Subject: A robot that plays the snare drum

Hello,

We are a start-up of four building stage characters. We need a mobile robot with a cat's face that carries a real snare drum and plays it. Three exhibition halls want one this year, so we need 3 a year, and the first should be performing soon.

It has to take a bought 14 x 5 inch drum (2.5 kg, six lugs) without altering it, and 5A sticks (406 x 14.5 mm). Notes come from a MIDI sequencer. Each of two sticks should manage 7 strokes a second in rolls of 8 s, and 90 strokes a minute all day, soft or loud.

A driver steers it by radio over concrete, carpet and leads up to 10 mm thick. It should turn on the spot, cross a 6 m stage within 50 s, stay put while it drums, and hold on a 1 in 12 ramp. With drum and sticks it must stay within 1,400 mm high, 700 mm wide and 800 mm long. Everything we carry in, floor items included, may weigh 25 kg.

People will touch it. It must take a hand leaning on the drum's rim with 100 N, and a 50 N sideways knock on a stick's tip. Staff behind it need a stop button that halts all motion. Visitors stand behind a chain, start a tune with a foot, and see lights along at least 800 mm of floor. The face should glow.

Supply is 24 V, 125 W at most, with three hours of playing and a few short drives between charges. It is used indoors, in the dry.

A small prototype workshop will build it. It can't have moulds or dies made, and its deburring tumbler takes nothing longer than 300 mm.

Regards

## Design

**What the drum does to the balance**

The drum decides the layout. It is 371 mm across its hoops and hangs in front of whatever carries it. I put its middle 208 mm ahead of the torso, which leaves about 23 mm behind the hoop for leads. The rim's front is then 394 mm ahead of the chest. A 100 N hand there tries to tip the robot forward.

I choose tracks over two driven wheels and castors because of the 10 mm leads. I take the robot as 217 N, with 43 % of it, 93 N, on the front. Each leg is only 133 mm wide, and a castor of about 60 mm is the largest that can swivel in it. It needs 93 x √(2·30·10 − 10²)/(30 − 10) = 104 N to climb 10 mm. The driven wheels carry 124 N and grip with about 112 N on clean concrete, but with only some 72 N on a dusty floor, where the robot stalls. A track's nose of 60 mm radius needs 62 N.

The tracks stand 278 mm apart, with 300 mm from idler to sprocket. The front support is 100 mm ahead of the chest, so the leaning hand has a lever of 294 mm: 29 N m. My tally puts the centre of mass 72 mm behind the chest, which gives 217 x 0.172 = 37 N m against it. The 2.8 kg lead-acid pack, low at the back over the sprockets, gives 27 x 0.28 = 8 N m of that; without it 29 N m would be left, no more than the hand's.

The robot is tall on a short base. On its tracks alone, a level push at the top of the head tips it from 24 N backward, 32 N forward or, over the middle of a track, 217 x 0.139/1.157 = 26 N sideways, and people will touch it. So the base bars run out to 690 mm and carry an outrigger on each side: a 796 mm rail with a rubber foot under either end, the front ones below the rim's front. The ramp's foot rises (396 − 100)/12 = 25 mm under these and a lead 10 mm, so all four hang 36 mm above the floor. The robot rocks by 7° forward, or by 10° backward and sideways, before they touch. Its centre of mass is then still within the tracks, so it drops back when let go. With half the robot on one front foot, the rail sees 109 x 398/724 = 60 MPa, or 71 at the screw's counterbore there; 6063-T6 yields at about 170.

**Frame and skin**

At three a year, a folded sheet torso would need a new blank each time a striker moves. I use 20 mm slotted aluminium profile, sawn, drilled and tapped, with M5 screws sunk below its faces. Nuts in upright or covered slots have a sprung ball, so they stay where they are put.

The skin is 1 mm yellow polycarbonate, cut on the laser. Face and crown are one sheet, folded hot, and a 6 W light bar shines through them. Front and sides are taped on; the rear covers are screwed for service. Drum brackets and arms must not clamp plastic, so they stand on 2 mm aluminium spacers in holes through the skin.

Side plates, arms, battery shelf, switch strip and base profiles are too long for the tumbler. The cut edges that a hand meets get a 0.3 mm chamfer on the mill instead.

**Holding a drum that may not be drilled**

Four printed nylon claws hook round the lower hoop, clear of the snares. They are screwed from below to two folded brackets of 3 mm 5052. A hand on the rim's front gives each bracket's root (100 x 0.39 + 24 x 0.20)/2 = 22 N m, and one that leans well to the side gives one bracket up to 32 N m. The web is 84 mm high there, so it sees only 32,000/(3 x 84²/6) = 9 MPa. The weak place is the flat sheet between the fold and the screws on the chest, which is bent across its 3 mm: its stress has to be worked out against 5052's 190 MPa before release, then tested. To change drums, you undo four screws, lift, and slide the drum forward under the raised sticks. A printed mute on felt is taped to the head.

**The strikers**

The tip should land at about 3.5 m/s. At 228 mm from the pivot that is 880 degrees/s. A hobby servo of 0.10 s per 60 degrees reaches 600, and its gears would hold the stick down when it should bounce. A pull solenoid lets it go.

The stick swings 20.4 degrees. A 19 mm crank turns that into 6.8 mm of plunger stroke; a 30 mm crank would need 10.8 mm, more than the solenoid's 10. The pull of 5.2 N at the start gives 0.10 N m, and 24 N at the hit gives 0.46 N m. The stick's own weight adds only about 0.004 N m, since the clamp holds it near its balance point. A spring of 0.6 to 1.9 N round the plunger lifts it again.

The coil has 12 ohms. Regulated to 1.14 A it takes 15.6 W, so a 64 ms stroke costs 1.0 J cold and about 1.2 J hot. I allow 3 W without end, which is 2 strokes a second. Shorter pulses play softer. An 80 °C cut-out sits in series with each coil.

The spring alone needs about √(2 x 0.356 x 0.00058/0.019) = 0.15 s to lift the stick. At 8 strokes a second there are only 0.125 s for the whole cycle, so rolls depend on the drumhead's rebound. At the top the stick must land dead, or it would bounce into a second hit, so it meets a damping polyurethane pad.

A 50 N sideways knock at the tip puts 11.4 N m on the pivot. Its two flanged F698 bearings stand 27 mm apart and take 420 N each, of about 900. The worst section of the arm is at its front screw, with 16.6 N m on 3 mm plate: 224 MPa. 5052 would bend at about 190, so the arms are 7075-T6, which yields above 450. Their fold's 12 mm radius is four thicknesses, where handbooks ask about six, so it must grow to 18 mm or it may crack. Forks and stick holders are nylon powder prints with finished bores. The crank is phosphor bronze, because the plunger's hardened pin slides in it.

**Driving, and standing still**

Twelve sprocket bars at 25 mm pitch move the belt 300 mm a turn. At 30 rpm that is 0.15 m/s. The motor's 3.5 N m gives 3.5 x 2π/0.3 = 73 N a track, and 90 N at the current limit. Turning on the spot takes about 0.9 x 217 x 0.3/(4 x 0.278) = 53 N a track on concrete; I estimate 67 N on carpet.

I choose a worm gearbox because it locks itself. It is the brake while the robot plays and on the ramp, without power. The axle runs in two 6001 bearings, and an Oldham coupling rated 4.7 N m joins it to the motor. The motor comes off inward by four screws, and the coupling parts by itself. Idler and road wheels are turned acetal on 608 bearings, and eccentric discs tension the belt.

**Power, leads and the stop**

One board in a printed box on the two base bars holds the MIDI input, the controller and four current-limited bridges. Motors at their limit take 72 W, cold coils 31 W, the light 6 W and the 5 V side up to 5 W. Hot coils take more, so I rate it at 125 W on 24 V. The coils' leads run down behind the drum, each through a plug. Those of battery, main switch, stop button, receiver and light follow the right rear post in clips, and the motors' go straight into the box. Pack, main switch, stop button, head light and coils are each to get their own kind of plug, so that their leads can't be mistaken for one another; the kinds aren't in the model yet. Left and right can still be swapped on coils and motors, and so can lamps and mat at the box, so these pairs need different plugs too before release.

A stop button facing backward at 745 mm would be pushed forward, and 37/0.745 = 50 N tips the robot onto its front feet. I set it facing up on a small hood. Its own contact and a relay cut coils and motors, and the driver must arm the robot again.

Eight lamps and a mat switch lie on the floor and plug into the box.

**Building it**

Each track is built on its inner plate: motor mount, axle, sprocket, motor. The belt is hung on before the wheels and outer plate go in. Then come base bars, outriggers, posts, rails and head frame, followed by box, battery and leads. Skin, drum brackets, drum and finished strikers come next, and the rear covers last.

**Check against the brief**

- Size: met. 1,245 mm high and, over the outriggers, 690 mm wide and 796 mm long.
- Mass: open. I budget 24 kg for robot and floor items; the tally is 23.9 kg, of which 1.7 kg lies on the floor. To be weighed, since only 1.1 kg is left for charger, radio transmitter and sequencer, which you carry in too.
- Stage: met, 6 m in 40 s. Turning on concrete: met, 53 of 73 N a track. Turning on carpet and crossing leads: to be tested.
- Staying put and the ramp: met by the self-locking worms; the slope puts only 217 x 0.083 x 0.3/(4π) = 0.43 N m on each.
- Hand on the rim: footing met. On a level floor it is 29 against 37 N m, and the robot tips from about 127 N. Facing down the ramp, with its centre of mass about 0.38 m up, it tips from 217 x (0.172 − 0.38 x 0.083)/0.338, about 90 N, but only until the front feet stand on the ramp; there 217 x 0.39 = 85 N m hold it against the hand's 100 x 0.10 = 10 N m. The drum brackets are to be calculated, then tested.
- Knock on the stick: met in the bearings, and in the arm once its fold is widened; the printed holder and fork are to be tested.
- Rolls: designed for 8 strokes a second over 10 s. To be tested, since the rebound of head and pad is assumed; if the head's is too weak, the spring must be stiffer.
- Steady beat: 120 a minute by the coil's heat; loudness follows the pulse length. Both to be tested.
- Drum and sticks: met, neither is cut or drilled. MIDI and radio: socket and receiver are in; the board's circuit and the transmitter have yet to be drawn up and tried.
- Supply: 121 of 125 W at 24 V, but missed on a full pack: at 27.6 V it is 83 + 38 + 7 + 5 = 133 W, so the motors' limit must fall from 1.5 to 1.3 A. Three hours take about 16 W x 3 h plus 10 Wh of driving, 58 of 108 Wh; to be tested.
- Stop: open until the button's contact is shown to break 5.3 A of direct current, which its general 10 A rating doesn't prove; else it needs a heavier one. Foot start: met by the mat switch. Lights: met, 898 mm. Glowing face: lit from inside; whether 6 W shows in a bright hall is to be tested.
- Workshop: met, no piece needs a mould or die made.

Even on its outriggers, a slow, level push at the top of the head throws the robot over from 217 x 0.26/1.17 = 48 N backward, 77 N forward or 51 N sideways. A sudden push that is kept up needs less, since the robot is already moving when its feet land: backward, its centre of mass rises 66 mm while the hand travels 0.48 m, so 217 x 0.066/0.48 = 30 N is enough. A visitor can push harder and it can fall on someone, so your chain isn't enough: staff must stand beside it while people can reach it, which stays open until you agree, and before release the outriggers are to be tested with hand and pushes, over leads and at the ramp's foot. Each stick also reaches only one spot, about 50 mm from the drum's middle.

design.py (build123d, millimetres) builds the pieces and their assembly, and ends with product, the parts list, where each made piece names the folder of its shop programs. Its other words: bodies: what moves as one, the first standing still; joins: how the copies of a body hold; joints: a tree, each at 0 in the pose drawn; stops: copies that meet at the end of a range; loops: pins that close a linkage; couples: gears, screws, belts and cables; rolls: how it runs on the floor; springs: their two ends; cables: drawn only; order: each copy with the way it comes from, and how far; show: about six seconds of the product at work; along: threaded on before the wire is fixed; beside: lies by the product; carries: the load of its use; yearly: how many are made in a year; spec: the ratings, loads, sizes and flows of such a product; drives: what moves each axis; tools: tool points with their payload. Part 1 of 4:

FILE: design.py
"""Snare cat: a tracked exhibition robot that carries a snare drum and plays it with two solenoid strikers."""

from functools import cache
from math import asin, atan2, cos, degrees, hypot, radians, sin, sqrt, tan

from build123d import *


UP = (Align.CENTER, Align.CENTER, Align.MIN)
DOWN = (Align.CENTER, Align.CENTER, Align.MAX)
X, Y, Z = Vector(1, 0, 0), Vector(0, 1, 0), Vector(0, 0, 1)
SIDES = {"left": -1, "right": 1}  # as the audience sees them
CLEAR = {3: 3.4, 4: 4.5, 5: 5.5}  # clearance holes, ISO 273 medium
INSERT_HOLE = {3: 4, 4: 5}  # seats of heat-set inserts
SHORT_INSERT, LONG_INSERT = 4, 6
WASHER_T = {3: 0.5, 4: 0.8, 5: 1}  # ISO 7089
WAVE_T = 0.5  # DIN 137, pressed flat
LEAD_IN = 0.5
EDGE_BREAK = 0.3  # chamfer on the cut edges that a hand meets, where a piece is too long to tumble
PRESS_METAL, PRESS_PLASTIC, SLIP = 0.01, 0.08, -0.02  # interference of bearing rings
PLATE, THIN_PLATE, BEND_RADIUS, BEND_RELIEF = 3, 2, 3, 3  # aluminium sheet
PANEL = 1
STAND_OFF = THIN_PLATE  # skin and tape; gussets and arms stand so far off the frame, on metal spacers

# Profile 20 x 20, slot 6
PROFILE, PROFILE_CORNER, CORE = 20, 1.5, 4.2
SLOT_OPENING, SLOT_LIP, SLOT_WIDE, SLOT_SIDE, SLOT_DEEP = 6.2, 1.6, 11, 3.4, 5.8
COUNTERBORE, CORE_THREAD = 9.5, 14
HALF = PROFILE / 2
NUT_L, NUT_W, NUT_T, NUT_EDGE, NUT_END, NUT_RIB, NUT_RIB_H, NUT_BALL = 11.5, 8, 3.7, 2.4, 4, 5.6, 1.2, 2  # slot nut with a sprung ball
RAIL_CAP_T, RAIL_CAP_SINK, RAIL_CAP_SEAT = 3, 10, 1.2

# Frame
FRAME_W, TORSO_D, HEAD_D = 400, 240, 290
POST_X = FRAME_W / 2 - HALF
FRONT_Y, REAR_Y, NAPE_Y = STAND_OFF + HALF, STAND_OFF + TORSO_D - HALF, STAND_OFF + HEAD_D - HALF
RAIL_Z = 118  # the four base rails
BAR_Z = RAIL_Z + PROFILE
FOOT_Z = BAR_Z + HALF
INNER_X, OUTER_NOSE, INNER_NOSE = 88, -118, -61
OUTRIGGER_W, OUTRIGGER_NOSE, OUTRIGGER_TAIL, OUTRIGGER_GAP = 690, -396, 400, 36  # the gap under the feet clears a lead and the ramp's foot
OUTRIGGER_X = OUTRIGGER_W / 2 - HALF
RUBBER_FOOT_H, RUBBER_FOOT_SEAT = 10, 3
OUTRIGGER_POST_Z = OUTRIGGER_GAP + RUBBER_FOOT_H
SHELF_RAIL_Z, CHEST_Z, COLLAR_Z, SHOULDER_Z = 240, 476, 760, 785
BACK_RAIL_Z, JAW_Z, CROWN_Z = 808, 877, 1147
CUBE_WALL, CUBE_BORE, CUBE_EDGE = 2.2, 10.2, 1  # three-way corner cube
ANGLE_LEG, ANGLE_WALL, ANGLE_RIB, ANGLE_HOLE = 28, 3, 2.5, 18  # corner bracket 2028

# Skin
SKIN_W = FRAME_W + 2 * PANEL
HEM_Z, NECK_Z, CHIN_Z, BROW_Z = 203, 818, 858, CROWN_Z + HALF
BROW_RADIUS = PROFILE_CORNER  # inside the fold from face to crown
SKIN_SPACER, SKIN_GAP = 16, 0.15
SLIT_W = 136
SLIT_Z = 330  # top of the slit between the legs
STRIP_Z = 680  # lower edge of the switch strip on the back
COVER_SCREW_Z, STRIP_SCREW_Z, NAPE_SCREW_Z = (218, 440, 660), (695, 765), (915, 1110)
EYE_X, EYE_Z, SMALL_EYE, LARGE_EYE, EYE_T = 86, 1005, 84, 120, 1
EAR_X, EAR_Y, EAR_W, EAR_L, EAR_H, EAR_LEAN, EAR_TIP, EAR_EDGE = 92, 38, 104, 138, 87, 16, 5, 2
EAR_SEAM_Y, EAR_SEAM, EAR_TAB, EAR_NOTCH_H = 4, 0.6, 38, 2.5  # the seam behind an ear's front, and the tab that this stands on
EAR_WALL, EAR_FLOOR, EAR_FLANGE, EAR_BOSS, EAR_BOSS_H, EAR_PILOT = 2, 4, 17, 7, 9, 2.3
EAR_SCREWS = [(-32, 10), (32, 10), (0, 94)]

# Tracks
TRACK_X, TRACK_GAP = 139, 76  # middle of a track; room between its side plates
TRACK_R, BELT_W, BELT_T, SHOE_H, SHOE_EDGE, SHOE_L = 60, 70, 4, 10, 3, 22
SHOE_PITCH, SPROCKET_BARS, STRAIGHT_SHOES = 25, 12, 12
DRIVE_LUG_W, DRIVE_LUG_H, DRIVE_LUG_ROOT, DRIVE_LUG_TIP = 14, 9, 16, 7
WHEEL_R = TRACK_R - SHOE_H - BELT_T
WHEELBASE = STRAIGHT_SHOES * SHOE_PITCH
IDLER_Y = -100
SPROCKET_Y = IDLER_Y + WHEELBASE
ROAD_R, ROAD_Y = 28, (0, 100)
ROAD_Z = TRACK_R - WHEEL_R + ROAD_R
WHEEL_W, WHEEL_GROOVE, WHEEL_HUB, WHEEL_BORE = 44, 18, 34, 18
IDLER_HOLE, IDLER_HOLE_R, IDLER_HOLES = 18, 31, 6
BEARINGS = {"F698": (8, 11.5, 19, 6), "608": (8, 12.5, 22, 7), "6001": (12, 17.1, 28, 8)}  # bore, inner ring, outside, width
AXLE_D, AXLE_WAIST, AXLE_THREAD, AXLE_DRILLED = 7.99, 10, 14, 18
SPACER_D, SPACER_BORE, SPACER_L = 12, 8.1, (TRACK_GAP - WHEEL_W) / 2
PLATE_NOSE_R, PLATE_TAIL_R, PLATE_BROW_Y, TENSION_TRAVEL = 18, 32, -62, 8
PLATE_SCREW_Y = (-50, 80, 210)
RAIL_HOLES, ROAD_HOLES = [(y, RAIL_Z) for y in PLATE_SCREW_Y], [(y, ROAD_Z) for y in ROAD_Y]  # in the side plates
PLATE_WINDOW, PLATE_WINDOW_Z, PLATE_WINDOW_Y = (56, 30), 80, (-22, 50, 122)
ECCENTRIC_R, ECCENTRIC_THROW, ECCENTRIC_PEG = 12, 4, 3
ANVIL = sqrt((ECCENTRIC_R + 3.5) ** 2 - ECCENTRIC_THROW**2)  # from the idler to the M4 head that its eccentric bears on
BAR_D, BAR_R, RIM_W, RIM_T, WEB_T, SPROCKET_HUB, SPROCKET_L = 8, 41.5, 10, 5, 4, 28, 40  # sprocket
SPROCKET_BORE, SPROCKET_WINDOW, SPROCKET_WINDOW_R, DRIVE_PIN = 15.05, 14, 26, 4
MOUNT_L, MOUNT_W, MOUNT_CORNER, MOUNT_REACH = 62, 60, 14, 22  # the corners let a key by to the rail screw; reach: from gearbox to side plate
MOUNT_ROOM, MOUNT_HEAD_ROOM, MOUNT_HEAD_DEEP, MOUNT_NOSE, FLANGE_PILOT = 26, 9, 3, 20, 13.2  # the nose reaches through the side plate
MOUNT_SCREWS = [(x, k * 25) for x in (-23, 1) for k in (-1, 1)]  # beside the gearbox
SPIGOT_D, SPIGOT_H, SPIGOT_HOLE = 34, 2.5, 34.2
CAP_D, CAP_T, CAP_FLOAT, CAP_RELIEF, CAP_RELIEF_DEEP, CAP_SCREW_R, CAP_SCREW_ANGLES = 56, 10, 0.3, 20, 1, 23, (0, 120, 240)
DRIVE_BAR, STUB_D, STUB_FLAT, STUB_FLAT_L = 15, 9.99, 4, 8  # drive axle; the flat counts from the axis
COUPLING_D, COUPLING_HUB, COUPLING_DISC, COUPLING_PLAY, COUPLING_TENON, SET_SCREW_L = 25, 9, 8, 0.2, (6, 3), 8  # Oldham coupling
MOTOR_TILT = 30  # the motor points forward and up
WORM_BOX_L, WORM_BOX_W, WORM_BOX_H, WORM_END = 58, 40, 36, 18  # worm gear motor 58 x 40
WORM_MOTOR, WORM_MOTOR_L, WORM_ENCODER = 35.8, 57, 14  # size 555
WORM_SHAFT, WORM_OUT, WORM_FLAT, WORM_FLAT_L, WORM_BOSS, WORM_BOSS_H = 8, 15, 7, 12, 13, 1
WORM_HX, WORM_HY, WORM_DEEP = 48, 30, 6
TRACK_RATED, TRACK_PEAK = 3.5, 4.3  # N m at the motor's 1.2 A, and at the bridge's limit
WORM_MID = WORM_END - WORM_BOX_L / 2
WORM_HOLES = [(WORM_MID + i * WORM_HX / 2, k * WORM_HY / 2) for i in (-1, 1) for k in (-1, 1)]
TRACK_MID = MOUNT_REACH + PLATE + TRACK_GAP / 2  # from the gearbox's face
TRACK_W = TRACK_GAP + 2 * PLATE  # over the side plates
DISC_Z = WORM_OUT + COUPLING_PLAY
AXLE_FROM = DISC_Z + COUPLING_DISC + COUPLING_PLAY
AXLE_BEARINGS = MOUNT_REACH + MOUNT_NOSE - 1 - BEARINGS["6001"][3], TRACK_MID + TRACK_W / 2 - 2  # where each begins

# Drum, 14 x 5 inch. Angles count from +x; hoop and head sizes count outward from the shell's edge.
DRUM_Y, DRUM_TOP, SHELL_R, SHELL_H = -208, 529, 176.5, 127
DRUM_BOTTOM, DRUM_MID = DRUM_TOP - SHELL_H, DRUM_TOP - SHELL_H / 2
SHELL_T, BEARING_EDGE, COUNTER_CUT, BED_W, BED_DEEP, VENT_D, VENT_ANGLE = 6, 4, 1, 100, 2.5, 10, 150
FILM, FLESH_R, FLESH_W, FLESH_H = 0.4, 177.4, 6, 8  # drumhead
HOOP_R, HOOP_T, HOOP_RISE, HOOP_STEP, HOOP_SKIRT, HOOP_LIP_R, SKIRT_R = 178.5, 1.6, 7, -9, -20, 183, 185.6
ROD_R, HOOP_EAR_R, HOOP_EAR_ROOT, HOOP_EAR_TIP, HOOP_EAR_HOLE = 191, 200, 22, 7, 6.5
LUGS, LUG_L, LUG_W, LUG_SCREWS, LUG_FOOT, LUG_ARCH, LUG_CHAMFER = 6, 50, 12, 38, 12, 5, 1.5
LUG_END_H, LUG_MID_H, LUG_NOSE_D, LUG_NOSE_L = 19.5, 22.5, 7, 4
LUG_WALL, LUG_FOOT_THREAD, LUG_ROD_THREAD = 2, 6, 12
LUG_ANGLES = [k * 360 / LUGS for k in range(LUGS)]
BUTT_ANGLE, FITTING_Z, FITTING_SCREWS = 210, 52, 18  # butt plate; the strainer stands opposite
STRAP_R, STRAP_W, STRAP_T, STRAP_UP = 186.5, 14, 0.6, 50
SNARES, SNARE_D, SNARE_PITCH, SNARE_L = 16, 1.6, 4, 300
MUTE_W, MUTE_D, MUTE_H, MUTE_AT, MUTE_CORNER = 124, 76, 60, (-14, -88), 3
MUTE_WALL, FELT_T = 1.6, 2

# Drum carrier
CLAW_ANGLES, CLAW_R, CLAW_W, CLAW_BASE, CLAW_FROM, CLAW_TO, CLAW_LIP = (15, 165, 195, 345), 183, 16, 12, 173, 191, 3.5
CLAW_PAD, CLAW_PAD_T, CLAW_SQUEEZE = (9, 16), 3, 0.6
CARRIER_Z = DRUM_BOTTOM - HOOP_RISE - CLAW_BASE
CLAW_X, CLAW_DY = CLAW_R * cos(radians(CLAW_ANGLES[0])), CLAW_R * sin(radians(CLAW_ANGLES[0]))
GUSSET_TOP, GUSSET_TOP_W, GUSSET_X = 524, 32, 122
WEB_X, WEB_FOOT_Z, WEB_TIP_Z, LEDGE_X, LEDGE_END = 163, 290, 365, 185, 12
UPPER_SCREWS, FOOT_SCREWS = [(POST_X, GUSSET_TOP - 10), (GUSSET_X + 12, CHEST_Z)], [(POST_X, 366), (POST_X, 318)]
GUSSET_SCREWS = UPPER_SCREWS + FOOT_SCREWS
PACKER_TOP, PACKER_CORNER = 376, 2  # under the gusset's foot
GUSSET_EYE = (POST_X - PROFILE, GUSSET_TOP - 16)  # an open hole beside the top screw

# Arms and strikers. A striker's own x runs along its stick, its y along the pivot.
PIVOT_X, PIVOT_Y, PIVOT_Z, STICK_TOE, STICK_DROOP = 173, -107, 646, 45, 5
STICK_L, STICK_D, STICK_BUTT_R, STICK_TAPER, STICK_NECK, BEAD_D, BEAD_L = 406, 14.5, 4, 100, 6.4, 9, 13  # size 5A
STICK_REACH, STICK_DROP = 234, 15.5  # from the pivot to the tip's end, and down to the stick's axis
BEAD_X = STICK_REACH - BEAD_L / 2
SWING = round(degrees(asin((PIVOT_Z - DRUM_TOP - FILM - BEAD_D / 2) / hypot(BEAD_X, STICK_DROP)) - atan2(STICK_DROP, BEAD_X)) - STICK_DROOP - 0.1, 1)
CRANK, SOLENOID_LEAN = 19, 30  # from the pivot to the plunger's axis; that axis from upright
STROKE = 2 * CRANK * tan(radians(SWING / 2))
SOLENOID_L, SOLENOID_W, SOLENOID_H, SOLENOID_T, SOLENOID_AXIS, SOLENOID_HOLES = 39, 28, 24, 1.6, 13.1, 20
PLUNGER_D, PLUNGER_CLIP, PLUNGER_EYE, PLUNGER_END, PLUNGER_SLOT, PLUNGER_PIN = 10, 26.5, 31.3, 35.5, 3, 3  # from the frame's middle, drawn in
PUSH_PIN, PUSH_PIN_END = 3, -30.5
PULL_START, PULL_LANDING, PULL_HOME = 5.2, 24, 36  # N at the regulated 1.14 A
CUT_OUT, CUT_OUT_X = (15, 7, 3.5), -6  # thermal cut-out on the coil
AIR_GAP, GAP_SETTING = 0.6, 1  # between plunger and core when the tip lands; slots set it so far each way
SOLENOID_MID = STROKE / 2 + AIR_GAP + PLUNGER_EYE  # along the plunger's axis, from abreast of the pivot
SEAT = CRANK - SOLENOID_W / 2 - 0.5  # the fork's wall before the solenoid
SPRING_WIRE, SPRING_D, SPRING_COILS, SPRING_FREE = 0.6, 12, 5, 18  # 0.6 N at rest, 1.9 N at the hit
SPRING_FITTED = PLUNGER_CLIP - SOLENOID_L / 2 + STROKE + AIR_GAP
FORK_W, FORK_GAP, SEAT_T, FORK_FRONT, FORK_BOTTOM, FORK_BACK, FORK_EYE = 30, 21, 7, 32, -24, -38, 13
FORK_BOLTS = [(19, 4), (-31, 18)]
FORK_SLEEVE = 7  # the bolts clamp through metal
FORK_INNER = FORK_W / 2  # from the stick to the wrist
FINGER_W, FINGER_T, FINGER_END = 10, 3.7, 4.5  # the solenoid's screws enter 1.8, clear of its coil
HUB_D, HUB_W, HUB_BOSS, HUB_PLAY, HUB_BORE, HUB_POCKET = 22, 19, 11, 0.2, 7.9, 2.3
CRANK_T, CRANK_EYE, CRANK_W, CRANK_SLOT, CRANK_PLAY = 2, 6.5, 6.6, 3.05, 0.8
KEY_PIN, KEY_PIN_L, KEY_X = 2.5, 18, -7.7  # it ties the crank to the hub
HOLDER_TOP, HOLDER_NECK, HOLDER_NOSE, CLAMP_FROM, CLAMP_TO, CLAMP_GAP, CLAMP_HALF = -6.5, -3, 24, -42, -14, 1, 10
CLAMP_CLEAR, CLAMP_EDGE = 0.75, 3.5  # the clamp swings so far from the wrist; its screws stand a washer's radius inside its sides
CLAMP_W = 2 * (FORK_INNER - CLAMP_CLEAR)
CLAMP_SCREWS = [(x, k * (CLAMP_W / 2 - CLAMP_EDGE)) for x in (CLAMP_FROM + 6, CLAMP_TO - 6) for k in (-1, 1)]
STOP_PAD, STOP_PAD_T, STOP_PAD_X = (10, 16), 3, 19  # damping polyurethane, 35 Shore A, rebound 5 % at most: the stick lands dead on it
PIVOT_FLANGE, PIVOT_FLANGE_T, PIVOT_HEAD, PIVOT_HEAD_H = 22, 1.5, 11, 2
PIVOT_D, PIVOT_END, WRIST_PILOT = 7.99, 1.5, 22.2
E_CLIP_GROOVE, E_CLIP_D, E_CLIP_T, E_CLIP_MOUTH = 6, 12, 0.7, 5.2  # DIN 6799
PIVOT_GRIP = FORK_W + 2 * PIVOT_FLANGE_T + 0.1  # from the pin's head to its clip
PIVOT_GROOVE_W = E_CLIP_T + 0.05
PIVOT_L = PIVOT_GRIP + PIVOT_GROOVE_W + PIVOT_END
ARM_W, ARM_SLOPE, SHOULDER_Y, WRIST_END, WRIST_CORNER = 54, 29, 162, 30, 8
WRIST_RADIUS = 12  # four thicknesses, for hard 7075 sheet
ARM_X = FRAME_W / 2 + STAND_OFF + PLATE  # the arm's outer face
WRIST_L = (ARM_X - PIVOT_X + FORK_INNER * cos(radians(STICK_TOE))) / sin(radians(STICK_TOE))  # from the bend to the pivot
WRIST_Y = PIVOT_Y + FORK_INNER * sin(radians(STICK_TOE)) + WRIST_L * cos(radians(STICK_TOE))

# Electrics
BOX_X, BOX_Y, BOX_W, BOX_L, BOX_H, BOX_CORNER, BOX_RIM, BOX_RIM_H = -13, (FRONT_Y + REAR_Y) / 2, 104, 244, 57, 5, 1.5, 9
BOX_WALL, BOX_FLOOR, BOX_FOOT, BOX_FOOT_T, BOSS_D, BOARD_LIFT, LID_T = 2, 2.4, 16, 4, 8, 6, 3
LID_SCREWS = [(i * (BOX_W / 2 - 5), k * (BOX_L / 2 - 5)) for i in (-1, 1) for k in (-1, 1)]
BOX_FEET = [(i * (BOX_W + BOX_FOOT) / 2, k * (REAR_Y - FRONT_Y) / 2) for i in (-1, 1) for k in (-1, 1)]
GROMMET_Y, PORT_Z, GROMMET_HOLE, GROMMET_BORE, GROMMET_OD, GROMMET_F = -94, 29, 25, 19, 31, 2
SOCKETS = {"charge": (-34, 12.4), "lamps": (-16, 12.4), "pad": (6, 12.4), "midi": (29, 18.4)}  # place and hole in the rear wall
BOARD_W, BOARD_L, BOARD_T, BOARD_CORNER, BOARD_HOLE, BOARD_Y = 90, 140, 1.6, 3, 3.2, -6
BOARD_SCREWS = [(i * (BOARD_W / 2 - 4.5), k * (BOARD_L / 2 - 4.5)) for i in (-1, 1) for k in (-1, 0, 1)]
PLUGS = {"left motor": (-28, -48), "left coil": (-11, -48), "right coil": (11, -48), "right motor": (28, -48),
         "receiver": (-28, -33), "light": (-14, -33), "stop": (0, -33), "switch": (13, -33), "battery": (28, -33),
         "charge": (-30, 62), "lamps": (-16, 62), "pad": (6, 62), "midi": (29, 62)}  # on the board
CLIP_Z = (290, 460, 650)  # cable clips on the right rear post
LEAD_X, LEAD_CLIP_D = 110, 4  # clips for the coils' leads, behind the drum
COIL_PLUG = (8, 5.8, 24)
SHELF_Y, SHELF_D, SHELF_NOTCH = 182, 100, (50, 27)  # low and over the sprockets, against the drum's overhang; notched for the rear posts
BATTERY, BATTERY_CAP_L, BATTERY_CAP_WALL, BATTERY_EAR = (180, 70, 101), 22, 3, 12  # two 12 V blocks end to end
BATTERY_POLE, BATTERY_POLE_Y = (40, 12, 7), 22
BATTERY_PLAY, FOAM_T, FOAM_SQUEEZED = 0.5, 3, 2
BATTERY_SCREW_X, BATTERY_SCREW_Y = (BATTERY[0] - BATTERY_CAP_L) / 2, BATTERY[1] / 2 + BATTERY_CAP_WALL + BATTERY_EAR / 2
SHELF_SCREWS = [(i * POST_X, y) for i in (-1, 1) for y in (HALF - SHELF_D / 2, SHELF_D / 2 - SHELF_NOTCH[1] - HALF)]
BUTTON_Z, STOP_X, STOP_HOLE, SWITCH_X = 745, 40, 22.3, 110
HOOD_W, HOOD_H, HOOD_REACH, HOOD_NOSE, HOOD_WALL, HOOD_CORNER = 76, 60, 36, 26, 3, 5  # it holds the stop button upright behind the back
HOOD_SCREWS = [(i * (HOOD_W / 2 - HOOD_CORNER), z) for i in (-1, 1) for z in (-HOOD_CORNER, HOOD_CORNER - HOOD_H)]
HOOD_WIRE_X, HOOD_WIRE_Z, HOOD_WIRE_HOLE, HOOD_GROMMET_BORE, HOOD_GROMMET_OD = 28, -39, 10, 6, 13
RECEIVER, RECEIVER_X = (60, 20, 22), 121
AERIAL_BLOCK, AERIAL_X, AERIAL_BORE = (28, 10, 22), 152, 2
LIGHT = (340, 14, 8)

# Step lamps and floor pad
LAMPS, LAMP_PITCH, LAMP_X, LAMP_Y, LAMP_BOW = 8, 114, 62, -720, 55  # clear of the outriggers, with room to drive
LAMP_OUTLINE = [(36, 0), (46, 12), (50, 27), (44, 45), (28, 61), (13, 73), (2, 84)]
LAMP_LOBES, LAMP_CREASE = 12, 0.975
LAMP_WALL, LAMP_BASE_D, LAMP_BASE_T, LAMP_LEAD_Z, LAMP_NOTCH = 1.2, 64, 3, 6, 2.8  # the notch pinches the 3 mm lead
MAT, MAT_AT, TREAD, TAPE_W, TAPE_T = (600, 440, 6), (18, -1148), (470, 290, 3), 50, 0.3
TREAD_Y = MAT_AT[1] - MAT[1] / 2 + TREAD[1] / 2 + TAPE_W / 2


def polar(r, angle):
    return r * cos(radians(angle)), r * sin(radians(angle))


def turned(x, y, angle):
    """The point x, y turned about the origin."""
    c, s = polar(1, angle)
    return x * c - y * s, x * s + y * c


def place(at, z=Z, x=None):
    """A piece's origin at this point, with its own z and x along these ways."""
    z = Vector(z)
    return Plane(origin=at, z_dir=z, x_dir=x or (X if abs(z.X) < 0.1 else Z.cross(z))).location


def outline(*corners):
    """A closed outline through these corners; a third number rounds that corner."""
    with BuildSketch() as sketch:
        with BuildLine():
            Polyline(*[c[:2] for c in corners], close=True)
        make_face()
        for x, y, r in [c for c in corners if len(c) > 2]:
            fillet(sketch.vertices().sort_by_distance((x, y, 0))[0], r)
    face = sketch.sketch.face()
    return face if face.normal_at().Z > 0 else -face


# ---------------------------------------------------------------- frame


def profile_corners():
    """The outline of the slotted profile, anticlockwise."""
    floor = SLOT_WIDE / 2 - (SLOT_DEEP - SLOT_SIDE)
    flank = [(HALF, SLOT_OPENING / 2), (HALF - SLOT_LIP, SLOT_OPENING / 2), (HALF - SLOT_LIP, SLOT_WIDE / 2), (HALF - SLOT_SIDE, SLOT_WIDE / 2), (HALF - SLOT_DEEP, floor)]
    side = [(x, -y) for x, y in flank] + flank[::-1] + [(HALF, HALF, PROFILE_CORNER)]
    return [(*turned(*c[:2], 90 * k), *c[2:]) for k in range(4) for c in side]


def profile(length, bores=(), holes=(), tapped=2, bare=0):
    """A length of profile along z. bores: (z, face) of M5 counterbores; holes: (z, face) of plain M5 holes; tapped: how many ends, the lower first;
    bare: how many ends lie open to the hand, the upper first."""
    with BuildPart() as rail:
        with BuildSketch():
            add(outline(*profile_corners()))
            Circle(CORE / 2, mode=Mode.SUBTRACT)
        extrude(amount=length)
        if bare:
            chamfer([edge for end in rail.faces().filter_by(Axis.Z).sort_by(Axis.Z)[-bare:] for edge in end.outer_wire().edges()], EDGE_BREAK)
        if tapped:
            with Locations(*[(0, 0, 0), (0, 0, length - CORE_THREAD)][:tapped]):
                Cylinder(5 / 2, CORE_THREAD, align=UP, mode=Mode.SUBTRACT)
        for z, face in bores:
            with Locations(place(face * HALF + Z * z, face)):
                CounterBoreHole(CLEAR[5] / 2, COUNTERBORE / 2, SLOT_DEEP, PROFILE)
        for z, face in holes:
            with Locations(place(face * HALF + Z * z, face)):
                Hole(CLEAR[5] / 2, PROFILE)
    return rail.part


def base_rail(nose):
    return dict(length=REAR_Y + HALF - nose, bores=[(y - nose, Y) for y in (FRONT_Y, REAR_Y)], tapped=1, bare=1)


FRONT_POST = dict(length=CROWN_Z - HALF - FOOT_Z, bores=[*[(z - FOOT_Z, -Y) for z in (SHELF_RAIL_Z, SHOULDER_Z, JAW_Z)], *[(z - FOOT_Z, X) for z in (CHEST_Z, COLLAR_Z)]])
REAR_POST = dict(length=JAW_Z - HALF - FOOT_Z, bores=[*[(z - FOOT_Z, Y) for z in (SHELF_RAIL_Z, SHOULDER_Z)], (BACK_RAIL_Z - FOOT_Z, X)])
CROSS_RAIL = dict(length=FRAME_W - 2 * PROFILE)
SIDE_RAIL = dict(length=TORSO_D - 2 * PROFILE)
HEAD_RAIL = dict(length=HEAD_D - 2 * PROFILE)
JAW_RAIL = dict(HEAD_RAIL, bores=[(REAR_Y - FRONT_Y - HALF, -Y)])
BASE_BAR = dict(length=OUTRIGGER_W, holes=[(OUTRIGGER_W / 2 + k * POST_X, Y) for k in (-1, 1)], tapped=0, bare=2)
OUTER_RAIL, INNER_RAIL = base_rail(OUTER_NOSE), base_rail(INNER_NOSE)
OUTRIGGER = dict(length=OUTRIGGER_TAIL - OUTRIGGER_NOSE, tapped=0, bare=2,
                 bores=[*[(y - OUTRIGGER_NOSE, Y) for y in (FRONT_Y, REAR_Y)], (HALF, -Y), (OUTRIGGER_TAIL - OUTRIGGER_NOSE - HALF, -Y)])
OUTRIGGER_POST = dict(length=RAIL_Z - HALF - OUTRIGGER_POST_Z)


@cache
def make_right_front_post():
    return profile(**FRONT_POST)


def make_left_front_post():
    return mirror(make_right_front_post(), Plane.YZ)


@cache
def make_right_rear_post():
    return profile(**REAR_POST)


def make_left_rear_post():
    return mirror(make_right_rear_post(), Plane.YZ)


def make_cross_rail():
    return profile(**CROSS_RAIL)


def make_side_rail():
    return profile(**SIDE_RAIL)


def make_head_rail():
    return profile(**HEAD_RAIL)


def make_jaw_rail():
    return profile(**JAW_RAIL)


def make_base_bar():
    return profile(**BASE_BAR)


def make_outer_rail():
    return profile(**OUTER_RAIL)


def make_inner_rail():
    return profile(**INNER_RAIL)


def make_outrigger():
    return profile(**OUTRIGGER)


def make_outrigger_post():
    return profile(**OUTRIGGER_POST)


# ---------------------------------------------------------------- skin


def panel(shape, holes=(), hole=CLEAR[4], thickness=PANEL):
    """A flat piece on z = 0, with screw holes."""
    with BuildPart() as sheet:
        with BuildSketch():
            add(shape)
            if holes:
                with Locations(*holes):
                    Circle(hole / 2, mode=Mode.SUBTRACT)
        extrude(amount=thickness)
    return sheet.part


def long_plate(shape, thickness, holes):
    """A flat piece on z = 0 whose outline and windows are chamfered on both faces. holes: their places, by diameter."""
    with BuildPart() as plate:
        with BuildSketch():
            add(shape)
        extrude(amount=thickness)
        chamfer(plate.faces().filter_by(Axis.Z).edges(), EDGE_BREAK)
        for hole, spots in holes.items():
            with Locations(*spots):
                Hole(hole / 2)
    return plate.part


def oblong(x0, x1, y0, y1, *radius):
    return outline((x0, y0, *radius), (x1, y0, *radius), (x1, y1, *radius), (x0, y1, *radius))


def trousers(top):
    """The torso's front or back, with the slit between the legs."""
    w, s = SKIN_W / 2, SLIT_W / 2
    return outline((-w, HEM_Z), (-s, HEM_Z), (-s, SLIT_Z, 10), (s, SLIT_Z, 10), (s, HEM_Z), (w, HEM_Z), (w, top), (-w, top))


def both_posts(heights):
    return [(side * POST_X, z) for side in (-1, 1) for z in heights]


def round_spacers(blank, spots):
    """A panel with the holes in which skin spacers stand."""
    with BuildPart() as sheet:
        add(blank)
        with Locations(*spots):
            Hole(SKIN_SPACER / 2 + SKIN_GAP)
    return sheet.part


def packer_outline():
    """It follows the gusset's cut corner, and stays behind it."""
    inner, outer, foot = POST_X - HALF, POST_X + SKIN_SPACER / 2, WEB_FOOT_Z + 1
    return outline(*[(*corner, PACKER_CORNER) for corner in ((inner, foot), (WEB_X + 23, foot), (outer, foot + 30), (outer, PACKER_TOP), (inner, PACKER_TOP))])


def make_chest_panel():
    blank = panel(trousers(NECK_Z), [(side * (LEAD_X - clip_reach(LEAD_CLIP_D)), CHEST_Z) for side in (-1, 1)])
    holed, window = round_spacers(blank, [(side * x, z) for side in (-1, 1) for x, z in UPPER_SCREWS]), offset(packer_outline(), SKIN_GAP).face()
    with BuildPart() as chest:
        add(holed)
        for shape in (window, window.mirror(Plane.YZ)):
            extrude(shape, PANEL, dir=Z, mode=Mode.SUBTRACT)
    return chest.part


def make_gusset_packer():
    """The drum's weight presses each gusset's foot against its post, through this plate."""
    return panel(packer_outline(), FOOT_SCREWS, thickness=STAND_OFF)


def make_skin_spacer():
    return sleeve(SKIN_SPACER, CLEAR[4], STAND_OFF)


def make_back_cover():
    return panel(trousers(STRIP_Z - 1), both_posts(COVER_SCREW_Z))


def make_flank_panel():
    return round_spacers(panel(oblong(STAND_OFF, STAND_OFF + TORSO_D, HEM_Z, NECK_Z)), [(FRONT_Y, PIVOT_Z), (SHOULDER_Y, SHOULDER_Z)])


CROWN_D = HEAD_D + PANEL
CROWN_HOLES = [(side * EAR_X + x, EAR_Y + y - STAND_OFF) for side in (-1, 1) for x, y in EAR_SCREWS]  # across, and back from the frame's front


def make_face_panel():
    """Face and crown, folded over the brow. y is up, z forward."""
    section = Plane.YZ * outline((CHIN_Z, 0), (BROW_Z, 0, BROW_RADIUS), (BROW_Z, -CROWN_D), (BROW_Z + PANEL, -CROWN_D), (BROW_Z + PANEL, PANEL, BROW_RADIUS + PANEL), (CHIN_Z, PANEL))
    with BuildPart() as face:
        extrude(section, SKIN_W / 2, both=True)
        with Locations(*[place((x, BROW_Z, -back), Y) for x, back in CROWN_HOLES]):
            Hole(CLEAR[3] / 2, 2 * PANEL)
    return face.part


def make_nape_cover():
    return panel(oblong(-SKIN_W / 2, SKIN_W / 2, CHIN_Z, BROW_Z), both_posts(NAPE_SCREW_Z))


def make_cheek_panel():
    return panel(outline((STAND_OFF, CHIN_Z), (STAND_OFF + HEAD_D, CHIN_Z), (STAND_OFF + HEAD_D, BROW_Z), (STAND_OFF, BROW_Z, BROW_RADIUS)))


def make_eye(diameter):
    with BuildPart() as eye:
        Cylinder(diameter / 2, EYE_T, align=UP)
    return eye.part


def make_ear():
    def level(z, wall=0):
        """The pyramid's section at this height, less its wall."""
        size = 1 - z / EAR_H * (1 - EAR_TIP / EAR_W)
        corners = [(x * size, EAR_LEAN + (y - EAR_LEAN) * size) for x, y in ((-EAR_W / 2, 0), (EAR_W / 2, 0), (0, EAR_L))]
        return Pos(0, 0, z) * (offset(outline(*corners), -wall).face() if wall else outline(*[(x, y, EAR_EDGE * size) for x, y in corners]))

    skin, room, window = [level(0), level(EAR_H)], [level(EAR_FLOOR, EAR_WALL), level(EAR_H - 10, EAR_WALL)], level(0, EAR_FLANGE)
    lean = EAR_LEAN * (1 - EAR_TIP / EAR_W)
    seam_plane = Plane(origin=(0, EAR_SEAM_Y, 0), x_dir=X, z_dir=(0, -EAR_H, lean))
    with BuildPart() as ear:
        loft(skin, ruled=True)
        cut = section(section_by=seam_plane, mode=Mode.PRIVATE).face()
        with BuildSketch(seam_plane) as seam:
            Rectangle(2 * EAR_W, 2 * EAR_W)
            add(offset(seam_plane.to_local_coords(cut), -EAR_SEAM, mode=Mode.PRIVATE), mode=Mode.SUBTRACT)
        extrude(seam.sketch, EAR_SEAM / 2, both=True, mode=Mode.SUBTRACT)
        with Locations(*[(k * (EAR_W + EAR_TAB) / 4, 0) for k in (-1, 1)]):
            Box((EAR_W - EAR_TAB) / 2, 2 * EAR_SEAM_Y, EAR_NOTCH_H, align=UP, mode=Mode.SUBTRACT)
        loft(room, ruled=True, mode=Mode.SUBTRACT)
        extrude(window, EAR_FLOOR, dir=Z, mode=Mode.SUBTRACT)
        with Locations(*EAR_SCREWS):
            Cylinder(EAR_BOSS / 2, EAR_BOSS_H, align=UP)
            Cylinder(EAR_PILOT / 2, EAR_BOSS_H, align=UP, mode=Mode.SUBTRACT)
    return ear.part


def make_switch_strip():
    holes = {CLEAR[4]: both_posts(STRIP_SCREW_Z), SWITCH_HOLE: [(SWITCH_X, BUTTON_Z)], CLEAR[3]: [(STOP_X + x, BUTTON_Z + z) for x, z in HOOD_SCREWS],
             HOOD_WIRE_HOLE: [(STOP_X + k * HOOD_WIRE_X, BUTTON_Z + HOOD_WIRE_Z) for k in (-1, 1)]}
    return long_plate(oblong(-SKIN_W / 2, SKIN_W / 2, STRIP_Z, NECK_Z, 2), THIN_PLATE, holes)


def make_stop_hood():
    """A closed ledge, so that the stop button is pressed downward. The button stands at the origin; the open side lies on the switch strip."""
    mouth = Plane.XZ.offset(HOOD_REACH)
    with BuildPart() as hood:
        with BuildSketch(mouth):
            RectangleRounded(HOOD_W, HOOD_H, HOOD_CORNER, align=(Align.CENTER, Align.MAX))
        extrude(amount=-HOOD_REACH - HOOD_NOSE)
        chamfer(hood.edges().group_by(Axis.Y)[-1], 1.5)
        with BuildSketch(mouth):
            with Locations((0, -HOOD_H / 2)):
                RectangleRounded(HOOD_W - 2 * HOOD_WALL, HOOD_H - 2 * HOOD_WALL, HOOD_CORNER - HOOD_WALL)
        extrude(amount=HOOD_WALL - HOOD_REACH - HOOD_NOSE, mode=Mode.SUBTRACT)
        with Locations(*[place((x, -HOOD_REACH, z), Y) for x, z in HOOD_SCREWS]):
            Cylinder((BOSS_D + 1) / 2, 12, align=UP)
            Cylinder(INSERT_HOLE[3] / 2, SHORT_INSERT + 2, align=UP, mode=Mode.SUBTRACT)
        Hole(STOP_HOLE / 2, HOOD_WALL)
    return hood.part


# ---------------------------------------------------------------- tracks


def mount_holes():
    return [(SPROCKET_Y + x, TRACK_R + y) for x, y in (turned(*at, -MOTOR_TILT) for at in MOUNT_SCREWS)]


def cap_holes():
    return [(SPROCKET_Y + x, TRACK_R + y) for x, y in (polar(CAP_SCREW_R, a) for a in CAP_SCREW_ANGLES)]


def track_plate(holes, windows=()):
    """A side plate; its x is the robot's y, its y the height."""
    top, bottom, tail = RAIL_Z + HALF, TRACK_R - PLATE_TAIL_R, SPROCKET_Y + PLATE_TAIL_R
    nose = IDLER_Y - PLATE_NOSE_R
    shape = outline((PLATE_BROW_Y, top, 6), (nose, TRACK_R + 14, 20), (nose, TRACK_R - 16, 14), (ROAD_Y[0] - 30, bottom, 40), (tail, bottom, PLATE_TAIL_R - 2), (tail, top, 6))
    with BuildSketch() as plan:
        add(shape)
        for y in windows:
            with Locations((y, PLATE_WINDOW_Z)):
                RectangleRounded(*PLATE_WINDOW, 10, mode=Mode.SUBTRACT)
    blank = long_plate(plan.sketch, PLATE, {SPIGOT_HOLE: [(SPROCKET_Y, TRACK_R)], CLEAR[5]: ROAD_HOLES, CLEAR[4]: [*holes, (IDLER_Y + ANVIL, TRACK_R), *RAIL_HOLES]})
    with BuildPart() as plate:
        add(blank)
        with BuildSketch():
            with Locations((IDLER_Y, TRACK_R)):
                SlotCenterToCenter(TENSION_TRAVEL, CLEAR[5])
        extrude(amount=PLATE, mode=Mode.SUBTRACT)
    return plate.part


def make_inner_plate():
    return track_plate(mount_holes(), PLATE_WINDOW_Y)


def make_outer_plate():
    """Closed, to keep fingers from the wheels."""
    return track_plate(cap_holes())


def make_eccentric():
    with BuildPart() as disc:
        with BuildSketch():
            with Locations((0, -ECCENTRIC_THROW)):
                Circle(ECCENTRIC_R)
            Circle(CLEAR[5] / 2, mode=Mode.SUBTRACT)
            with Locations((0, -ECCENTRIC_THROW - ECCENTRIC_R / 2)):
                Circle(ECCENTRIC_PEG / 2, mode=Mode.SUBTRACT)  # for the peg that turns it
        extrude(amount=PLATE)
    return disc.part


def lathe(*corners):
    """A turned shape about z from its half section (r, z)."""
    section = Plane.XZ * outline(*corners)
    with BuildPart() as shape:
        revolve(section, Axis.Z)
    return shape.part


def bearing_seat(number, press):
    """Diameter and depth of the bore that takes this bearing."""
    return BEARINGS[number][2] - press, BEARINGS[number][3]


def wheel_section(radius):
    seat, deep = bearing_seat("608", PRESS_PLASTIC)
    w, g, c = WHEEL_W / 2, WHEEL_GROOVE / 2, 1
    half = [(WHEEL_BORE / 2, w - deep), (seat / 2, w - deep), (seat / 2, w - LEAD_IN), (seat / 2 + LEAD_IN, w), (radius - c, w), (radius, w - c), (radius, g), (WHEEL_HUB / 2, g)]
    return half + [(r, -z) for r, z in half[::-1]]


def make_road_wheel():
    return lathe(*wheel_section(ROAD_R))


def make_idler():
    blank = lathe(*wheel_section(WHEEL_R))
    with BuildPart() as idler:
        add(blank)
        with PolarLocations(IDLER_HOLE_R, IDLER_HOLES):
            Hole(IDLER_HOLE / 2)
    return idler.part


def make_wheel_axle():
    end, waist = TRACK_GAP / 2, WHEEL_W / 2 - BEARINGS["608"][3]
    half = [(0, end - AXLE_DRILLED), (CORE / 2, end - AXLE_DRILLED), (CORE / 2, end - AXLE_THREAD), (5 / 2, end - AXLE_THREAD), (5 / 2, end),
            (AXLE_D / 2 - LEAD_IN, end), (AXLE_D / 2, end - LEAD_IN), (AXLE_D / 2, waist), (AXLE_WAIST / 2, waist)]
    return lathe(*half, *[(r, -z) for r, z in half[::-1]])


def sleeve(outside, bore, length):
    with BuildPart() as tube:
        Cylinder(outside / 2, length, align=UP)
        Hole(bore / 2)
    return tube.part


def make_wheel_spacer():
    return sleeve(SPACER_D, SPACER_BORE, SPACER_L)


def make_sprocket():
    g, end = WHEEL_GROOVE / 2, SPROCKET_L / 2
    half = [(SPROCKET_BORE / 2, end - LEAD_IN), (SPROCKET_BORE / 2 + LEAD_IN, end), (SPROCKET_HUB / 2, end), (SPROCKET_HUB / 2, g + WEB_T, 3),
            (WHEEL_R - RIM_T - 4, g + WEB_T), (WHEEL_R - RIM_T, g + RIM_W), (WHEEL_R, g + RIM_W), (WHEEL_R, g), (SPROCKET_HUB / 2, g)]
    blank = lathe(*half, *[(r, -z, *rest) for r, z, *rest in half[::-1]])
    with BuildPart() as sprocket:
        add(blank)
        with PolarLocations(BAR_R, SPROCKET_BARS, 180 / SPROCKET_BARS):
            Cylinder(BAR_D / 2, WHEEL_GROOVE)
        with PolarLocations(SPROCKET_WINDOW_R, 6):
            Hole(SPROCKET_WINDOW / 2)
        Cylinder(DRIVE_PIN / 2, SPROCKET_HUB + 2, rotation=(0, 90, 0), mode=Mode.SUBTRACT)
    return sprocket.part


JOURNAL_D, JOURNAL_L = BEARINGS["6001"][0] + PRESS_METAL, BEARINGS["6001"][3]
AXLE_END = AXLE_BEARINGS[1] + JOURNAL_L
CAP_DEEP = AXLE_END + CAP_FLOAT - TRACK_MID - TRACK_W / 2


def make_drive_axle():
    """Each bearing is pressed over its own short journal only; the stub takes the coupling."""
    stub, journal, bar, c = STUB_D / 2, JOURNAL_D / 2, DRIVE_BAR / 2, LEAD_IN
    near, far = AXLE_BEARINGS
    blank = lathe((0, AXLE_FROM), (stub - c, AXLE_FROM), (stub, AXLE_FROM + c), (stub, near - c), (journal - c, near - c), (journal, near), (journal, near + JOURNAL_L), (bar, near + JOURNAL_L),
                  (bar, far), (journal, far), (journal, AXLE_END - c), (journal - c, AXLE_END), (0, AXLE_END))
    with BuildPart() as axle:
        add(blank)
        with Locations((STUB_FLAT, 0, AXLE_FROM)):
            Box(STUB_D, STUB_D, STUB_FLAT_L, align=(Align.MIN, Align.CENTER, Align.MIN), mode=Mode.SUBTRACT)
        with Locations(place((0, 0, TRACK_MID), X)):
            Hole(DRIVE_PIN / 2)
    return axle.part


def make_coupling_hub(bore, tenon_turn):
    """Half of the bought Oldham coupling: its face and tenon look toward +z, its set screw toward +x."""
    with BuildPart() as hub:
        Cylinder(COUPLING_D / 2, COUPLING_HUB, align=DOWN)
        chamfer(hub.edges().group_by(Axis.Z)[0], LEAD_IN)
        with BuildSketch():
            Circle(COUPLING_D / 2)
            Rectangle(COUPLING_D, COUPLING_TENON[0], rotation=tenon_turn, mode=Mode.INTERSECT)
        extrude(amount=COUPLING_TENON[1])
        Hole(bore / 2)
        with Locations(place((0, 0, -COUPLING_HUB / 2), X)):
            Cylinder(4 / 2, COUPLING_D, align=UP, mode=Mode.SUBTRACT)
    return hub.part


def make_coupling_disc():
    with BuildPart() as disc:
        Cylinder(COUPLING_D / 2, COUPLING_DISC, align=UP)
        for z, turn in ((0, 0), (COUPLING_DISC, 90)):
            with Locations((0, 0, z)):
                Box(COUPLING_D, COUPLING_TENON[0], 2 * COUPLING_TENON[1], rotation=(0, 0, turn), mode=Mode.SUBTRACT)
    return disc.part


def mount_outline():
    return oblong(WORM_MID - MOUNT_L / 2, WORM_MID + MOUNT_L / 2, -MOUNT_W / 2, MOUNT_W / 2, MOUNT_CORNER)


def make_motor_flange():
    """Centred on the gearbox's boss; it stays on the motor, and comes off the mount toward the robot's middle."""
    blank = panel(mount_outline(), WORM_HOLES + MOUNT_SCREWS, thickness=PLATE)
    with BuildPart() as flange:
        add(blank)
        Hole(FLANGE_PILOT / 2)
    return flange.part


def make_motor_mount():
    """Houses the coupling; its nose is centred in the side plate and carries the inner bearing, whose outer ring slides in."""
    seat, top = bearing_seat("6001", SLIP)[0], MOUNT_REACH + MOUNT_NOSE
    with BuildPart() as mount:
        with BuildSketch(Plane.XY.offset(PLATE)):
            add(mount_outline())
        extrude(amount=MOUNT_REACH - PLATE)
        with Locations((0, 0, MOUNT_REACH)):
            Cylinder(SPIGOT_D / 2, MOUNT_NOSE, align=UP)
        with Locations((0, 0, top)):
            CounterBoreHole(MOUNT_ROOM / 2, seat / 2, top - AXLE_BEARINGS[0], top)
        chamfer(mount.edges().group_by(Axis.Z)[-1], LEAD_IN)
        chamfer(mount.faces().sort_by(Axis.Z)[0].inner_wires().edges(), LEAD_IN)
        with Locations(*[(x, y, PLATE) for x, y in WORM_HOLES]):
            Cylinder(MOUNT_HEAD_ROOM / 2, MOUNT_HEAD_DEEP, align=UP, mode=Mode.SUBTRACT)
        with Locations(*MOUNT_SCREWS):
            Hole(4 / 2)
    return mount.part


def make_bearing_cap():
    """The outer bearing floats in it, so that the track's outer side slides off by hand."""
    seat, c, deep = bearing_seat("6001", SLIP)[0], LEAD_IN, CAP_DEEP
    blank = lathe((0, deep + CAP_RELIEF_DEEP), (CAP_RELIEF / 2, deep + CAP_RELIEF_DEEP), (CAP_RELIEF / 2, deep), (seat / 2, deep), (seat / 2, c - SPIGOT_H), (seat / 2 + c, -SPIGOT_H),
                  (SPIGOT_D / 2 - c, -SPIGOT_H), (SPIGOT_D / 2, c - SPIGOT_H), (SPIGOT_D / 2, 0), (CAP_D / 2, 0), (CAP_D / 2, CAP_T - 1), (CAP_D / 2 - 1, CAP_T), (0, CAP_T))
    with BuildPart() as cap:
        add(blank)
        with Locations(*[polar(CAP_SCREW_R, a) for a in CAP_SCREW_ANGLES]):
            Hole(4 / 2)
    return cap.part


def make_track_belt():
    """Bought crawler belt round the sprocket at the origin and the idler at -x: crowned shoes outside, drive lugs inside."""
    back, sunk = WHEEL_R + BELT_T, 2
    step = 360 / SPROCKET_BARS
    stations = [Location((-k * SHOE_PITCH, 0, 0), (0, 0, 0)) for k in range(1, STRAIGHT_SHOES)] + [Location((0, 0, 0), (0, 0, -k * step)) for k in range(SPROCKET_BARS // 2 + 1)]
    stations += [Location((-WHEELBASE, 0, 0), (0, 0, 180)) * at for at in stations]
    with BuildPart() as link:
        with BuildSketch(Plane.ZY):
            with BuildLine():
                Polyline((-BELT_W / 2, back + SHOE_EDGE), (-BELT_W / 2, back - sunk), (BELT_W / 2, back - sunk), (BELT_W / 2, back + SHOE_EDGE))
                ThreePointArc((BELT_W / 2, back + SHOE_EDGE), (0, TRACK_R), (-BELT_W / 2, back + SHOE_EDGE))
            make_face()
        extrude(amount=SHOE_L / 2, both=True)
    with BuildPart() as lug:
        with BuildSketch():
            add(outline((-DRIVE_LUG_ROOT / 2, WHEEL_R + 1), (-DRIVE_LUG_ROOT / 2, WHEEL_R - 1), (-DRIVE_LUG_TIP / 2, WHEEL_R - DRIVE_LUG_H), (DRIVE_LUG_TIP / 2, WHEEL_R - DRIVE_LUG_H), (DRIVE_LUG_ROOT / 2, WHEEL_R - 1), (DRIVE_LUG_ROOT / 2, WHEEL_R + 1)))
        extrude(amount=DRIVE_LUG_W / 2, both=True)
    with BuildPart() as belt:
        with BuildSketch():
            with Locations((-WHEELBASE / 2, 0)):
                SlotCenterToCenter(WHEELBASE, 2 * back)
                SlotCenterToCenter(WHEELBASE, 2 * WHEEL_R, mode=Mode.SUBTRACT)
        extrude(amount=BELT_W / 2, both=True)
        with Locations(*stations):
            add([link.part, lug.part])
    return belt.part


def make_gear_motor():
    """Bought worm gear motor with an encoder behind its can; the gearbox's face lies on z = 0."""
    with BuildPart() as motor:
        with BuildSketch():
            with Locations((WORM_MID, 0)):
                RectangleRounded(WORM_BOX_L, WORM_BOX_W, 3)
        extrude(amount=-WORM_BOX_H)
        with Locations(place((WORM_END - WORM_BOX_L, 0, -WORM_BOX_H / 2), -X)):
            Cylinder(WORM_MOTOR / 2, WORM_MOTOR_L, align=UP)
            Cylinder(WORM_MOTOR / 2 - 1, WORM_MOTOR_L + WORM_ENCODER, align=UP)
        fillet(motor.faces().sort_by(Axis.X)[0].edges(), 1.5)
        Cylinder(WORM_BOSS / 2, WORM_BOSS_H, align=UP)
        with Locations((0, 0, WORM_BOSS_H)):
            Cylinder(WORM_SHAFT / 2 + 0.05, WORM_BOX_H - 2, align=DOWN, mode=Mode.SUBTRACT)
        with Locations(*WORM_HOLES):
            Cylinder(4 / 2, WORM_DEEP, align=DOWN, mode=Mode.SUBTRACT)
    return motor.part

def make_motor_shaft():
    with BuildPart() as shaft:
        with Locations((0, 0, WORM_OUT)):
            Cylinder(WORM_SHAFT / 2, WORM_OUT + WORM_BOX_H - 3.1, align=DOWN)
        chamfer(shaft.edges().group_by(Axis.Z)[-1], 0.4)
        with Locations((WORM_FLAT, 0, WORM_OUT)):
            Box(WORM_SHAFT, WORM_SHAFT, WORM_FLAT_L, align=DOWN, mode=Mode.SUBTRACT)
    return shaft.part


# ---------------------------------------------------------------- drum


def shell_holes():
    """Angle, height and diameter of each hole in the shell."""
    lugs = [(a, SHELL_H / 2 + k * LUG_SCREWS / 2, CLEAR[4]) for a in LUG_ANGLES for k in (-1, 1)]
    fittings = [(a, FITTING_Z + k * FITTING_SCREWS / 2, CLEAR[4]) for a in (BUTT_ANGLE, BUTT_ANGLE - 180) for k in (-1, 1)]
    return lugs + fittings + [(VENT_ANGLE, SHELL_H / 2, VENT_D)]


def radial(angle, r, z):
    """A place on the drum with its z pointing outward and its x upward."""
    return place((*polar(r, angle), z), (*polar(1, angle), 0), Z)


def make_drum_shell():
    """The bought drum's shell, with bearing edges and two snare beds."""
    inside, c = SHELL_R - SHELL_T, COUNTER_CUT
    blank = lathe((SHELL_R - c, 0), (SHELL_R, c), (SHELL_R, SHELL_H - c), (SHELL_R - c, SHELL_H), (inside + BEARING_EDGE, SHELL_H), (inside, SHELL_H - BEARING_EDGE), (inside, BEARING_EDGE), (inside + BEARING_EDGE, 0))
    with BuildPart() as shell:
        add(blank)
        with BuildSketch(Plane(origin=(0, 0, 0), x_dir=(*polar(1, BUTT_ANGLE + 90), 0), z_dir=(*polar(1, BUTT_ANGLE), 0))):
            with BuildLine():
                ThreePointArc((-BED_W / 2, 0), (0, BED_DEEP), (BED_W / 2, 0))
                Polyline((BED_W / 2, 0), (0, -BED_DEEP), (-BED_W / 2, 0))
            make_face()
        extrude(amount=SHELL_R + 1, both=True, mode=Mode.SUBTRACT)
        for angle, z, d in shell_holes():
            with Locations(radial(angle, inside - 1, z)):
                Cylinder(d / 2, SHELL_T + 2, align=UP, mode=Mode.SUBTRACT)
    return shell.part


def lug_side():
    end, foot = LUG_L / 2, (LUG_SCREWS - LUG_FOOT) / 2
    with BuildSketch() as side:
        with BuildLine():
            Polyline((-end, LUG_END_H), (-end, 0), (-foot, 0))
            ThreePointArc((-foot, 0), (0, LUG_ARCH), (foot, 0))
            Polyline((foot, 0), (end, 0), (end, LUG_END_H))
            ThreePointArc((end, LUG_END_H), (0, LUG_MID_H), (-end, LUG_END_H))
        make_face()
    return side.sketch


def lug_holes():
    """Place, size and depth of each thread: for the shell's screws, then right through the nuts for the rods."""
    feet = [(place((k * LUG_SCREWS / 2, 0, 0), Y), 4, LUG_FOOT_THREAD + 1.5) for k in (-1, 1)]
    return feet + [(place((k * (LUG_L / 2 + LUG_NOSE_L), ROD_R - SHELL_R, 0), -k * X), 5, LUG_ROD_THREAD) for k in (-1, 1)]


def make_lug():
    """The drum's double-ended bridge lug: x along the rods, y away from the shell, z across. Behind its nuts the rods have 17 mm to travel."""
    side, rods = lug_side(), ROD_R - SHELL_R
    with BuildPart() as lug:
        extrude(side, LUG_W / 2, both=True)
        chamfer(lug.edges().filter_by(GeomType.CIRCLE).group_by(Axis.Y)[-1], LUG_CHAMFER)
        with Locations(place((0, rods, 0), X)):
            Cylinder(LUG_NOSE_D / 2, LUG_L + 2 * LUG_NOSE_L)  # the swivel nuts' noses
        with Locations((0, rods, 0)):
            Box(LUG_L + 2 * (LUG_NOSE_L - LUG_ROD_THREAD), LUG_W - 2 * LUG_WALL, LUG_W - 2 * LUG_WALL, mode=Mode.SUBTRACT)
        Box(LUG_SCREWS - LUG_FOOT - 2 * LUG_WALL, 2 * rods, LUG_W - 2 * LUG_WALL, mode=Mode.SUBTRACT)
        for at, thread, deep in lug_holes():
            with Locations(at):
                Cylinder(thread / 2, deep, align=UP, mode=Mode.SUBTRACT)
    return lug.part


def make_drumhead():  # the lower film is drawn flat across the snare beds
    """14 inch head: film, collar and the ring that the hoop pulls on."""
    return lathe((0, 0), (FLESH_R, 0), (FLESH_R, HOOP_STEP - FLESH_H), (FLESH_R + FLESH_W, HOOP_STEP - FLESH_H), (FLESH_R + FLESH_W, HOOP_STEP), (FLESH_R + FILM, HOOP_STEP), (FLESH_R + FILM, FILM), (0, FILM))


def hoop_plan(inset):
    with BuildSketch() as plan:
        Circle(SKIRT_R - inset)
        with PolarLocations(0, LUGS):
            add(outline((HOOP_R, inset - HOOP_EAR_ROOT), (HOOP_EAR_R - inset, inset / 2 - HOOP_EAR_TIP, 7 - inset), (HOOP_EAR_R - inset, HOOP_EAR_TIP - inset / 2, 7 - inset), (HOOP_R, HOOP_EAR_ROOT - inset)))
    return plan.sketch


@cache
def make_batter_hoop():
    """Triple-flanged hoop, 14 inch, six holes."""
    outside, inside = hoop_plan(0), hoop_plan(HOOP_T)
    rim = lathe((HOOP_R, HOOP_STEP), (HOOP_R + HOOP_T, HOOP_STEP), (HOOP_R + HOOP_T, HOOP_RISE - HOOP_T), (HOOP_LIP_R, HOOP_RISE - HOOP_T), (HOOP_LIP_R, HOOP_RISE), (HOOP_R, HOOP_RISE, 2))
    with BuildPart() as hoop:
        extrude(Pos(0, 0, HOOP_SKIRT) * outside, HOOP_STEP + HOOP_T - HOOP_SKIRT, dir=Z)
        extrude(Pos(0, 0, HOOP_SKIRT) * inside, HOOP_STEP - HOOP_SKIRT, dir=Z, mode=Mode.SUBTRACT)
        Hole(HOOP_R, SHELL_H)
        add(rim)
        with PolarLocations(ROD_R, LUGS):
            Hole(HOOP_EAR_HOLE / 2, SHELL_H)
    return hoop.part


def make_snare_hoop():
    plain = make_batter_hoop()
    with BuildPart() as hoop:
        add(plain)
        with Locations(Rotation(0, 0, -BUTT_ANGLE)):
            Box(2 * SKIRT_R, STRAP_W + 6, 3, align=UP, mode=Mode.SUBTRACT)  # gates for the straps
    return hoop.part


def make_snare_wires():
    with BuildPart() as snares:
        with Locations(*[place((0, (k - (SNARES - 1) / 2) * SNARE_PITCH, FILM + SNARE_D / 2), X) for k in range(SNARES)]):
            Cylinder(SNARE_D / 2, SNARE_L)
        for turn in (0, 180):
            with Locations(Rotation(0, 0, turn)):
                with Locations((SNARE_L / 2, 0, FILM)):
                    Box(12, SNARES * SNARE_PITCH + 2, SNARE_D + 0.6, align=UP)
                with Locations((SNARE_L / 2, 0, FILM + STRAP_T)):
                    Box(STRAP_R + STRAP_T - SNARE_L / 2, STRAP_W, STRAP_T, align=(Align.MIN, Align.CENTER, Align.MIN))
                with Locations((STRAP_R + STRAP_T / 2, 0, FILM + STRAP_T)):
                    Box(STRAP_T, STRAP_W, STRAP_UP, align=DOWN)
    return snares.part


def strap_clamp(length, width):
    """What butt plate and strainer share: a foot with two M4 holes and a bar that clamps the strap. x is up, z outward."""
    face, bar_x = STRAP_R - SHELL_R, -FITTING_SCREWS / 2
    with BuildPart() as fitting:
        with BuildSketch():
            RectangleRounded(length, width, 3)
        extrude(amount=face - 1)
        with BuildSketch(Plane.XY.offset(face - 4)):
            with Locations((bar_x, 0)):
                SlotOverall(42, 11, rotation=90)
        extrude(amount=7.5)
        with Locations(*[(bar_x, k * 15, face + 3.5) for k in (-1, 1)]):
            Box(5.5, 5.5, 5, align=UP)  # key screws
        with Locations((bar_x, 0, face)):
            Box(20, STRAP_W + 1, STRAP_T, align=UP, mode=Mode.SUBTRACT)
        with Locations(*[(k * FITTING_SCREWS / 2, 0) for k in (-1, 1)]):
            Cylinder(4 / 2, 7, align=UP, mode=Mode.SUBTRACT)
    return fitting.part


def make_butt_plate():
    return strap_clamp(30, 14)
